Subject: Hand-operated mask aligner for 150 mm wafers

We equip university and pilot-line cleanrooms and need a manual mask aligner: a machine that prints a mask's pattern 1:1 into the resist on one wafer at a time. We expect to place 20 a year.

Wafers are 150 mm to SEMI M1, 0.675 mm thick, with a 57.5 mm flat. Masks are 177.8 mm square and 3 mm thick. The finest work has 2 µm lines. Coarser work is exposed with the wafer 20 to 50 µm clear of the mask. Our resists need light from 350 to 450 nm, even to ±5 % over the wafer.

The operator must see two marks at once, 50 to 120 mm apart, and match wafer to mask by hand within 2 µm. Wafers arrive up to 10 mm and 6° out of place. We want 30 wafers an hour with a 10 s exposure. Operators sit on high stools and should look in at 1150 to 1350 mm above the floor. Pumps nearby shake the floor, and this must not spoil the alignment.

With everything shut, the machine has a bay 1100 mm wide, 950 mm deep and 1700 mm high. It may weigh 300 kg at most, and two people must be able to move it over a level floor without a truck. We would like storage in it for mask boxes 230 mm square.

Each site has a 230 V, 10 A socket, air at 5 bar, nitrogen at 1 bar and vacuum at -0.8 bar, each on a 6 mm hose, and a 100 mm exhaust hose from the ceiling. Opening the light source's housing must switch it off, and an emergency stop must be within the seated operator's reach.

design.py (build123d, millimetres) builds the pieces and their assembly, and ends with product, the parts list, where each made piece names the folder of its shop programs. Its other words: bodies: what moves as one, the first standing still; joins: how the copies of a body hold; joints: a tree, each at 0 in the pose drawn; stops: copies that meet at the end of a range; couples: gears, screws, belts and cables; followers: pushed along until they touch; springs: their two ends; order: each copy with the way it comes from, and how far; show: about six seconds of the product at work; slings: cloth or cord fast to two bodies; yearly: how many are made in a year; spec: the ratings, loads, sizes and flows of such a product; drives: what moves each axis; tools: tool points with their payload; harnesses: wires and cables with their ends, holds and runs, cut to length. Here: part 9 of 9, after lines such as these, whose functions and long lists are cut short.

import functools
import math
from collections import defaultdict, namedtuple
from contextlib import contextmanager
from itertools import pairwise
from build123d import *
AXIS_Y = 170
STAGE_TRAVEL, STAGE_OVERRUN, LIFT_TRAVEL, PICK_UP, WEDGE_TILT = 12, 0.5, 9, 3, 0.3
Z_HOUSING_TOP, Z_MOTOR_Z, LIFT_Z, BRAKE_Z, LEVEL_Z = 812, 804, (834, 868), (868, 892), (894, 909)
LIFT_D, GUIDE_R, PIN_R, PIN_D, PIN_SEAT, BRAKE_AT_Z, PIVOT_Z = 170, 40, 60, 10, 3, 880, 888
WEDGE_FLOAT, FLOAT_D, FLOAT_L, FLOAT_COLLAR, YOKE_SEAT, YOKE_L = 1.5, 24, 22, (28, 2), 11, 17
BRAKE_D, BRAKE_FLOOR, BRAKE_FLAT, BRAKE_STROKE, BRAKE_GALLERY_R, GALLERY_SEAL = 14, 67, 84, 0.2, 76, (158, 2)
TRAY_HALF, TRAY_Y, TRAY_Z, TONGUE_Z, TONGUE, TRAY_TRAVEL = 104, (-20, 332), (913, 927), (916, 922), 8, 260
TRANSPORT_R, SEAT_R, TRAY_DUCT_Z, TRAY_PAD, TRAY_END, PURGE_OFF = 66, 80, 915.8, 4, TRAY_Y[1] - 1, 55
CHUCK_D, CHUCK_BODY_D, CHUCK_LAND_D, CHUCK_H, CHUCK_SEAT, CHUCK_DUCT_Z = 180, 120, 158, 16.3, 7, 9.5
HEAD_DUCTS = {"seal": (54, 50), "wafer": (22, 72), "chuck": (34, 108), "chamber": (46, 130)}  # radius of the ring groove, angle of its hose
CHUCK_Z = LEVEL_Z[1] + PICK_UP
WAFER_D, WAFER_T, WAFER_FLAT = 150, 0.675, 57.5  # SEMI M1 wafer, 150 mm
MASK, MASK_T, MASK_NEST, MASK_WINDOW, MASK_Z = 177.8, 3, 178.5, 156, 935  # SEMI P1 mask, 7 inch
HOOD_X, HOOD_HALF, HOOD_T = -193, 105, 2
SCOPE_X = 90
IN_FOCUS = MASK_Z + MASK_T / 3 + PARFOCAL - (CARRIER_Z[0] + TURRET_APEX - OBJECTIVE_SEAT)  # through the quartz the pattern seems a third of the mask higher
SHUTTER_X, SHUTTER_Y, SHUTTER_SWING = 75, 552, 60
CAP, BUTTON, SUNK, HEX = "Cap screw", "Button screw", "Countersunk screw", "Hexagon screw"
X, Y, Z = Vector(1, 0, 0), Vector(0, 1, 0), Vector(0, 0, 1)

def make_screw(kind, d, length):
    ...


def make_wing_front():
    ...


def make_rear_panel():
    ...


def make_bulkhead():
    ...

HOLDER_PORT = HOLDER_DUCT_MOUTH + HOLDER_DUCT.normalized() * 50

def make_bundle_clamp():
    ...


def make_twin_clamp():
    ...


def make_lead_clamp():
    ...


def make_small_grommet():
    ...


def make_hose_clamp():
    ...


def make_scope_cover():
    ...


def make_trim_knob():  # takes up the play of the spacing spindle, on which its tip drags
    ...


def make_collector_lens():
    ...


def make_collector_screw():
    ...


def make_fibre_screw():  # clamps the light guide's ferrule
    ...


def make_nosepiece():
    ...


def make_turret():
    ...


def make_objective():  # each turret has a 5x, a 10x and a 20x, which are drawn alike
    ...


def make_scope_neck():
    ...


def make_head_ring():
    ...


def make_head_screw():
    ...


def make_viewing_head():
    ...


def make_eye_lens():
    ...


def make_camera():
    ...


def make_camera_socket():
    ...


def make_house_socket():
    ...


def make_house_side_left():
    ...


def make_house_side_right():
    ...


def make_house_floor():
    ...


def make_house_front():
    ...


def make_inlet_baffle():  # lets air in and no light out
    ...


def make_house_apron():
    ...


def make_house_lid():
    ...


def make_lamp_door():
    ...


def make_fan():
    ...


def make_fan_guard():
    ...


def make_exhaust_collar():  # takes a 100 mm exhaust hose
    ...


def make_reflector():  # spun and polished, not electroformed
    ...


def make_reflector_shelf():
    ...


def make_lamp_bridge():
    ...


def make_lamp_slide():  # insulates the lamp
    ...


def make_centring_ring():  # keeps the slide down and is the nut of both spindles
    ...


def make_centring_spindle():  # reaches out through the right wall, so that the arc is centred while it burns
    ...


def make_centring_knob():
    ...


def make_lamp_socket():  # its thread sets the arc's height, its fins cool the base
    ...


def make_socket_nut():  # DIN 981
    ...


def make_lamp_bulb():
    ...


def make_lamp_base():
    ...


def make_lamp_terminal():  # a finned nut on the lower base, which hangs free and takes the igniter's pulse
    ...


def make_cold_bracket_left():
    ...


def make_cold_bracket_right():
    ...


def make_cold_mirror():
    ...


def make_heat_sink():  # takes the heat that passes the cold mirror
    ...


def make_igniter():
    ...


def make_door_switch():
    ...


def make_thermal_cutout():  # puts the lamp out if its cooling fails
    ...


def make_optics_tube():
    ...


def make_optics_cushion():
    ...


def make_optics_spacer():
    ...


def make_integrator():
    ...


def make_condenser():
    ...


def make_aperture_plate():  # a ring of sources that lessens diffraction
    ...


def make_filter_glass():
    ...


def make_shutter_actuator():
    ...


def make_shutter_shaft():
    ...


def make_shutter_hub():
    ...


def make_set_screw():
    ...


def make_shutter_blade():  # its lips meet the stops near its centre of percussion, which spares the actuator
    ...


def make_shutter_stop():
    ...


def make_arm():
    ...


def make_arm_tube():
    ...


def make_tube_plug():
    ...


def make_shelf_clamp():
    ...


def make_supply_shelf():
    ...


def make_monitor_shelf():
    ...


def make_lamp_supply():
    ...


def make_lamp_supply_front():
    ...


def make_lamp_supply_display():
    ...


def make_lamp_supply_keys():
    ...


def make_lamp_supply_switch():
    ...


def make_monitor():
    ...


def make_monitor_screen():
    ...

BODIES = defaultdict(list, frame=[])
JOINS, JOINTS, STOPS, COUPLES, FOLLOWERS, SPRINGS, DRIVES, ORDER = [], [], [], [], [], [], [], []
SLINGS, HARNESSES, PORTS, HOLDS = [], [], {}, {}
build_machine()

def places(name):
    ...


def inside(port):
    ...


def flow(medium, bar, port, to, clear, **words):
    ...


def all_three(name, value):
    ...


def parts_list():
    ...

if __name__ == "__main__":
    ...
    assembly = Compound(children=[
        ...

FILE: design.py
        *[place * make_collector_lens() for place in places("Collector lens")],  # Collector lens
        *[place * make_collector_screw() for place in places("Collector screw")],  # Collector screw
        *[place * make_fibre_screw() for place in places("Fibre screw")],  # Fibre screw
        *[place * make_trim_knob() for place in places("Trim knob")],  # Trim knob
        *[place * make_nosepiece() for place in places("Nosepiece")],  # Nosepiece
        *[place * make_turret() for place in places("Turret")],  # Turret
        *[place * make_objective() for place in places("Objective")],  # Objective
        *[place * make_scope_cover() for place in places("Scope cover")],  # Scope cover
        *[place * make_scope_neck() for place in places("Scope neck")],  # Scope neck
        *[place * make_head_ring() for place in places("Head ring")],  # Head ring
        *[place * make_viewing_head() for place in places("Viewing head")],  # Viewing head
        *[place * make_eye_lens() for place in places("Eye lens")],  # Eye lens
        *[place * make_head_screw() for place in places("Head screw")],  # Head screw
        *[place * make_camera() for place in places("Camera")],  # Camera
        *[place * make_camera_socket() for place in places("Camera socket")],  # Camera socket
        *[place * make_house_front() for place in places("House front")],  # House front
        *[place * make_shutter_actuator() for place in places("Shutter actuator")],  # Shutter actuator
        *[place * make_shutter_shaft() for place in places("Shutter shaft")],  # Shutter shaft
        *[place * make_shutter_stop() for place in places("Shutter stop")],  # Shutter stop
        *[place * make_shutter_hub() for place in places("Shutter hub")],  # Shutter hub
        *[place * make_set_screw() for place in places("Set screw")],  # Set screw
        *[place * make_shutter_blade() for place in places("Shutter blade")],  # Shutter blade
        *[place * make_optics_tube() for place in places("Optics tube")],  # Optics tube
        *[place * make_optics_cushion() for place in places("Optics cushion")],  # Optics cushion
        *[place * make_filter_glass() for place in places("Filter glass")],  # Filter glass
        *[place * make_optics_spacer() for place in places("Optics spacer")],  # Optics spacer
        *[place * make_condenser() for place in places("Condenser")],  # Condenser
        *[place * make_aperture_plate() for place in places("Aperture plate")],  # Aperture plate
        *[place * make_integrator() for place in places("Integrator")],  # Integrator
        *[place * make_lead_clamp() for place in places("Lead clamp")],  # Lead clamp
        *[place * make_inlet_baffle() for place in places("Inlet baffle")],  # Inlet baffle
        *[place * make_house_apron() for place in places("House apron")],  # House apron
        *[place * make_house_floor() for place in places("House floor")],  # House floor
        *[place * make_heat_sink() for place in places("Heat sink")],  # Heat sink
        *[place * make_igniter() for place in places("Igniter")],  # Igniter
        *[place * make_cold_bracket_left() for place in places("Cold bracket left")],  # Cold bracket left
        *[place * make_cold_bracket_right() for place in places("Cold bracket right")],  # Cold bracket right
        *[place * make_cold_mirror() for place in places("Cold mirror")],  # Cold mirror
        *[place * make_reflector_shelf() for place in places("Reflector shelf")],  # Reflector shelf
        *[place * make_reflector() for place in places("Reflector")],  # Reflector
        *[place * make_thermal_cutout() for place in places("Thermal cutout")],  # Thermal cutout
        *[place * make_house_side_left() for place in places("House side left")],  # House side left
        *[place * make_door_switch() for place in places("Door switch")],  # Door switch
        *[place * make_hose_clamp() for place in places("Hose clamp")],  # Hose clamp
        *[place * make_house_socket() for place in places("House socket")],  # House socket
        *[place * make_house_side_right() for place in places("House side right")],  # House side right
        *[place * make_lamp_bridge() for place in places("Lamp bridge")],  # Lamp bridge
        *[place * make_lamp_slide() for place in places("Lamp slide")],  # Lamp slide
        *[place * make_centring_ring() for place in places("Centring ring")],  # Centring ring
        *[place * make_lamp_socket() for place in places("Lamp socket")],  # Lamp socket
        *[place * make_socket_nut() for place in places("Socket nut")],  # Socket nut
        *[place * make_lamp_bulb() for place in places("Lamp bulb")],  # Lamp bulb
        *[place * make_lamp_base() for place in places("Lamp base")],  # Lamp base
        *[place * make_lamp_terminal() for place in places("Lamp terminal")],  # Lamp terminal
        *[place * make_centring_spindle() for place in places("Centring spindle")],  # Centring spindle
        *[place * make_centring_knob() for place in places("Centring knob")],  # Centring knob
        *[place * make_lamp_door() for place in places("Lamp door")],  # Lamp door
        *[place * make_house_lid() for place in places("House lid")],  # House lid
        *[place * make_fan() for place in places("Fan")],  # Fan
        *[place * make_fan_guard() for place in places("Fan guard")],  # Fan guard
        *[place * make_exhaust_collar() for place in places("Exhaust collar")],  # Exhaust collar
        *[place * make_small_grommet() for place in places("Small grommet")],  # Small grommet
        *[place * make_bundle_clamp() for place in places("Bundle clamp")],  # Bundle clamp
        *[place * make_twin_clamp() for place in places("Twin clamp")],  # Twin clamp
        *[place * make_arm() for place in places("Arm")],  # Arm
        *[place * make_arm_tube() for place in places("Arm tube")],  # Arm tube
        *[place * make_shelf_clamp() for place in places("Shelf clamp")],  # Shelf clamp
        *[place * make_tube_plug() for place in places("Tube plug")],  # Tube plug
        *[place * make_supply_shelf() for place in places("Supply shelf")],  # Supply shelf
        *[place * make_lamp_supply() for place in places("Lamp supply")],  # Lamp supply
        *[place * make_lamp_supply_front() for place in places("Lamp supply front")],  # Lamp supply front
        *[place * make_lamp_supply_display() for place in places("Lamp supply display")],  # Lamp supply display
        *[place * make_lamp_supply_keys() for place in places("Lamp supply keys")],  # Lamp supply keys
        *[place * make_lamp_supply_switch() for place in places("Lamp supply switch")],  # Lamp supply switch
        *[place * make_monitor_shelf() for place in places("Monitor shelf")],  # Monitor shelf
        *[place * make_monitor() for place in places("Monitor")],  # Monitor
        *[place * make_monitor_screen() for place in places("Monitor screen")],  # Monitor screen
        *[place * make_wing_front() for place in places("Wing front")],  # Wing front
        *[place * make_rear_panel() for place in places("Rear panel")],  # Rear panel
        *[place * make_bulkhead() for place in places("Bulkhead")],  # Bulkhead
        *[place * make_screw(BUTTON, 3, 5) for place in places("Button screw M3x5")],  # Button screw M3x5
        *[place * make_screw(BUTTON, 3, 6) for place in places("Button screw M3x6")],  # Button screw M3x6
        *[place * make_screw(BUTTON, 3, 8) for place in places("Button screw M3x8")],  # Button screw M3x8
        *[place * make_screw(BUTTON, 3, 10) for place in places("Button screw M3x10")],  # Button screw M3x10
        *[place * make_screw(BUTTON, 3, 12) for place in places("Button screw M3x12")],  # Button screw M3x12
        *[place * make_screw(BUTTON, 3, 30) for place in places("Button screw M3x30")],  # Button screw M3x30
        *[place * make_screw(BUTTON, 4, 6) for place in places("Button screw M4x6")],  # Button screw M4x6
        *[place * make_screw(BUTTON, 4, 8) for place in places("Button screw M4x8")],  # Button screw M4x8
        *[place * make_screw(BUTTON, 4, 10) for place in places("Button screw M4x10")],  # Button screw M4x10
        *[place * make_screw(BUTTON, 4, 12) for place in places("Button screw M4x12")],  # Button screw M4x12
        *[place * make_screw(BUTTON, 4, 14) for place in places("Button screw M4x14")],  # Button screw M4x14
        *[place * make_screw(BUTTON, 5, 8) for place in places("Button screw M5x8")],  # Button screw M5x8
        *[place * make_screw(BUTTON, 5, 10) for place in places("Button screw M5x10")],  # Button screw M5x10
        *[place * make_screw(BUTTON, 5, 14) for place in places("Button screw M5x14")],  # Button screw M5x14
        *[place * make_screw(CAP, 3, 8) for place in places("Cap screw M3x8")],  # Cap screw M3x8
        *[place * make_screw(CAP, 3, 10) for place in places("Cap screw M3x10")],  # Cap screw M3x10
        *[place * make_screw(CAP, 3, 12) for place in places("Cap screw M3x12")],  # Cap screw M3x12
        *[place * make_screw(CAP, 3, 16) for place in places("Cap screw M3x16")],  # Cap screw M3x16
        *[place * make_screw(CAP, 3, 20) for place in places("Cap screw M3x20")],  # Cap screw M3x20
        *[place * make_screw(CAP, 3, 25) for place in places("Cap screw M3x25")],  # Cap screw M3x25
        *[place * make_screw(CAP, 4, 12) for place in places("Cap screw M4x12")],  # Cap screw M4x12
        *[place * make_screw(CAP, 4, 14) for place in places("Cap screw M4x14")],  # Cap screw M4x14
        *[place * make_screw(CAP, 4, 16) for place in places("Cap screw M4x16")],  # Cap screw M4x16
        *[place * make_screw(CAP, 4, 20) for place in places("Cap screw M4x20")],  # Cap screw M4x20
        *[place * make_screw(CAP, 4, 25) for place in places("Cap screw M4x25")],  # Cap screw M4x25
        *[place * make_screw(CAP, 4, 35) for place in places("Cap screw M4x35")],  # Cap screw M4x35
        *[place * make_screw(CAP, 5, 12) for place in places("Cap screw M5x12")],  # Cap screw M5x12
        *[place * make_screw(CAP, 5, 14) for place in places("Cap screw M5x14")],  # Cap screw M5x14
        *[place * make_screw(CAP, 5, 16) for place in places("Cap screw M5x16")],  # Cap screw M5x16
        *[place * make_screw(CAP, 5, 20) for place in places("Cap screw M5x20")],  # Cap screw M5x20
        *[place * make_screw(CAP, 5, 25) for place in places("Cap screw M5x25")],  # Cap screw M5x25
        *[place * make_screw(CAP, 5, 30) for place in places("Cap screw M5x30")],  # Cap screw M5x30
        *[place * make_screw(CAP, 5, 35) for place in places("Cap screw M5x35")],  # Cap screw M5x35
        *[place * make_screw(CAP, 6, 16) for place in places("Cap screw M6x16")],  # Cap screw M6x16
        *[place * make_screw(CAP, 6, 20) for place in places("Cap screw M6x20")],  # Cap screw M6x20
        *[place * make_screw(CAP, 6, 25) for place in places("Cap screw M6x25")],  # Cap screw M6x25
        *[place * make_screw(CAP, 6, 30) for place in places("Cap screw M6x30")],  # Cap screw M6x30
        *[place * make_screw(CAP, 6, 35) for place in places("Cap screw M6x35")],  # Cap screw M6x35
        *[place * make_screw(CAP, 8, 20) for place in places("Cap screw M8x20")],  # Cap screw M8x20
        *[place * make_screw(CAP, 8, 25) for place in places("Cap screw M8x25")],  # Cap screw M8x25
        *[place * make_screw(CAP, 8, 30) for place in places("Cap screw M8x30")],  # Cap screw M8x30
        *[place * make_screw(CAP, 8, 40) for place in places("Cap screw M8x40")],  # Cap screw M8x40
        *[place * make_screw(SUNK, 3, 8) for place in places("Countersunk screw M3x8")],  # Countersunk screw M3x8
        *[place * make_screw(SUNK, 3, 14) for place in places("Countersunk screw M3x14")],  # Countersunk screw M3x14
        *[place * make_screw(SUNK, 4, 8) for place in places("Countersunk screw M4x8")],  # Countersunk screw M4x8
        *[place * make_screw(SUNK, 4, 10) for place in places("Countersunk screw M4x10")],  # Countersunk screw M4x10
        *[place * make_screw(SUNK, 4, 12) for place in places("Countersunk screw M4x12")],  # Countersunk screw M4x12
        *[place * make_screw(SUNK, 4, 14) for place in places("Countersunk screw M4x14")],  # Countersunk screw M4x14
        *[place * make_screw(SUNK, 4, 16) for place in places("Countersunk screw M4x16")],  # Countersunk screw M4x16
        *[place * make_screw(SUNK, 5, 16) for place in places("Countersunk screw M5x16")],  # Countersunk screw M5x16
        *[place * make_screw(SUNK, 5, 20) for place in places("Countersunk screw M5x20")],  # Countersunk screw M5x20
        *[place * make_screw(SUNK, 6, 20) for place in places("Countersunk screw M6x20")],  # Countersunk screw M6x20
        *[place * make_screw(HEX, 8, 16) for place in places("Hexagon screw M8x16")],  # Hexagon screw M8x16
    ])

product = {
    "name": "Mask aligner",
    "yearly": 20,
    "pieces": parts_list(),
    "bodies": BODIES,
    "joins": JOINS,  # the screws of motors, lead nuts, gimbal, shutter, fan and lock cams also have thread locker
    "joints": JOINTS,
    "stops": STOPS,
    "couples": COUPLES,
    "followers": FOLLOWERS,
    "springs": SPRINGS,
    "slings": SLINGS,
    "drives": DRIVES,  # lift and focus need no brake: their Tr8 x 2 screws lock themselves
    "tools": [{"on": "Levelling plate-1", "at": [0, AXIS_Y, LEVEL_Z[1]], "payload_kg": 1.5}],
    # 230 V 7 A: mains filter, breaker C10, contactor (held through main switch and emergency stop), then lamp supply, monitor and control supply.
    # Earth: gear plate, filter, stand, cabinet door, left web and left wing deck each have a stud and a wire from the terminals; the lamp house has its own by the lamp cable, and a strap to its door.
    # Lamp: lamp supply, 38 V 26 A, through the igniter; the lamp supply also runs the fan, and the door's switch, the lid's or the thermal cut-out opens its interlock loop.
    # 24 V 10 A from the control supply: driver board and control board, each with its fuse, and through them display and light source (0.9 A). The monitor feeds the camera.
    # Driver board: shuttle motor (2 A, cable "Shuttle motor"), lift motor (1.3 A, "Lift motor"), scan and focus motors (1.3 A, "Microscope", by the deck socket).
    # Control board: twelve valves (2 W each), two keypads, three home sensors, two pressure switches, and the UV sensor by deck socket and ribbon.
    # Air at 5 bar, nitrogen at 1 bar and vacuum at -0.8 bar come from the rear panel into the manifold's three galleries, each with its gauge.
    # Air: brakes by their valve, the shutter by its valve and throttle; bladder and lip seal by their regulators and valves; a switch watches the supply.
    # Nitrogen: lamp base cooling and tray purge; by the contact regulator and the wafer valve's vent it presses the wafer on the mask.
    # Vacuum: mask by the lever valve; chuck and wafer on the tray (seat, transport) and on the head (chuck, wafer); by the throttle, the contact chamber.
    # The sensing hose leads the transport groove to a switch, which tells whether a wafer lies on it.
    "harnesses": HARNESSES,
    "order": ORDER,
    # Load; the pins float, the wafer levels itself on the mask, and the brakes lock; leave a gap, find the marks and align; close the gap; expose.
    "show": [
        {"move": {"main switch": 60, "mask valve": 90, "tray": TRAY_TRAVEL}, "seconds": 0.6},
        {"move": {"tray": 0, **all_three("brake", BRAKE_STROKE)}, "seconds": 0.6},
        {"move": {**all_three("pin", WEDGE_FLOAT), "lift": LIFT_TRAVEL - WEDGE_FLOAT, "shuttle": -SCOPE_X}, "seconds": 0.7},
        {"move": {**all_three("pin", WEDGE_FLOAT / 2), **all_three("brake", 0), "lift": LIFT_TRAVEL - WEDGE_FLOAT / 2, "focus": 8}, "seconds": 0.2},
        {"move": {"lift": LIFT_TRAVEL - WEDGE_FLOAT / 2 - 0.1, "spacing knob": 9000, "left turret": 120, "right turret": 120}, "seconds": 0.5},
        {"move": {"scope y": 15, "focus": IN_FOCUS}, "seconds": 0.4},
        {"move": {"x micrometer": 3600, "y micrometer": -2880, "theta micrometer": 3600}, "seconds": 0.8},
        {"move": {"lift": LIFT_TRAVEL - WEDGE_FLOAT / 2, "focus": 8, "scope y": 0}, "seconds": 0.3},
        {"move": {"shuttle": -HOOD_X}, "seconds": 1.2},
        {"move": {"shutter": SHUTTER_SWING}, "seconds": 0.1},
        {"light": True, "seconds": 0.6},
        {"move": {"shutter": 0}, "seconds": 0.1},
        {"move": {"shuttle": 0, "lift": 0, **all_three("pin", 0), **all_three("brake", BRAKE_STROKE)}, "seconds": 0.9},
    ],
    "spec": {
        "size": [995, 850, 1540],  # over the monitor, the tray's grip and the lamp door
        "grams": 270000,  # an estimate, with lamp supply and monitor
        "volts": 230,
        "watts": 1600,
        "wafer": WAFER_D,
        "flows": [
            flow("air", 5, "air supply", inside("shutter front"), 2),
            flow("nitrogen", 1, "nitrogen supply", inside("purge front"), 2),
            flow("air", -0.8, "vacuum supply", inside("seat front"), 2),
            flow("air", 5, "brakes head", (0, AXIS_Y + BRAKE_GALLERY_R, BRAKE_AT_Z + 5), 1.2),
            flow("air", 2, "wedge head", (0, AXIS_Y - PIN_R, LIFT_Z[1] - 2.5), 2),
            flow("air", -0.8, "wafer head", (HEAD_DUCTS["wafer"][0], AXIS_Y, CHUCK_Z + CHUCK_H - 2), 0.4, open={"lift": PICK_UP}),
            flow("air", -0.8, "transport tray", (-TRANSPORT_R, AXIS_Y, CHUCK_Z + CHUCK_H - 2), 1),
            flow("nitrogen", 1, "purge tray", (SEAT_R, AXIS_Y + PURGE_OFF, TRAY_Z[1] - 1), 1),
            flow("air", -0.8, "mask holder", HOLDER_PORT - Z * 3, 1.5),
        ],
        "mates": [["Chuck-1", "wafer chuck 150", [0, AXIS_Y, CHUCK_Z + CHUCK_H], [0, 0, 1]], ["Mask holder-1", "mask nest 177.8", [0, AXIS_Y, MASK_Z + MASK_T], [0, 0, -1]]],
    },
}
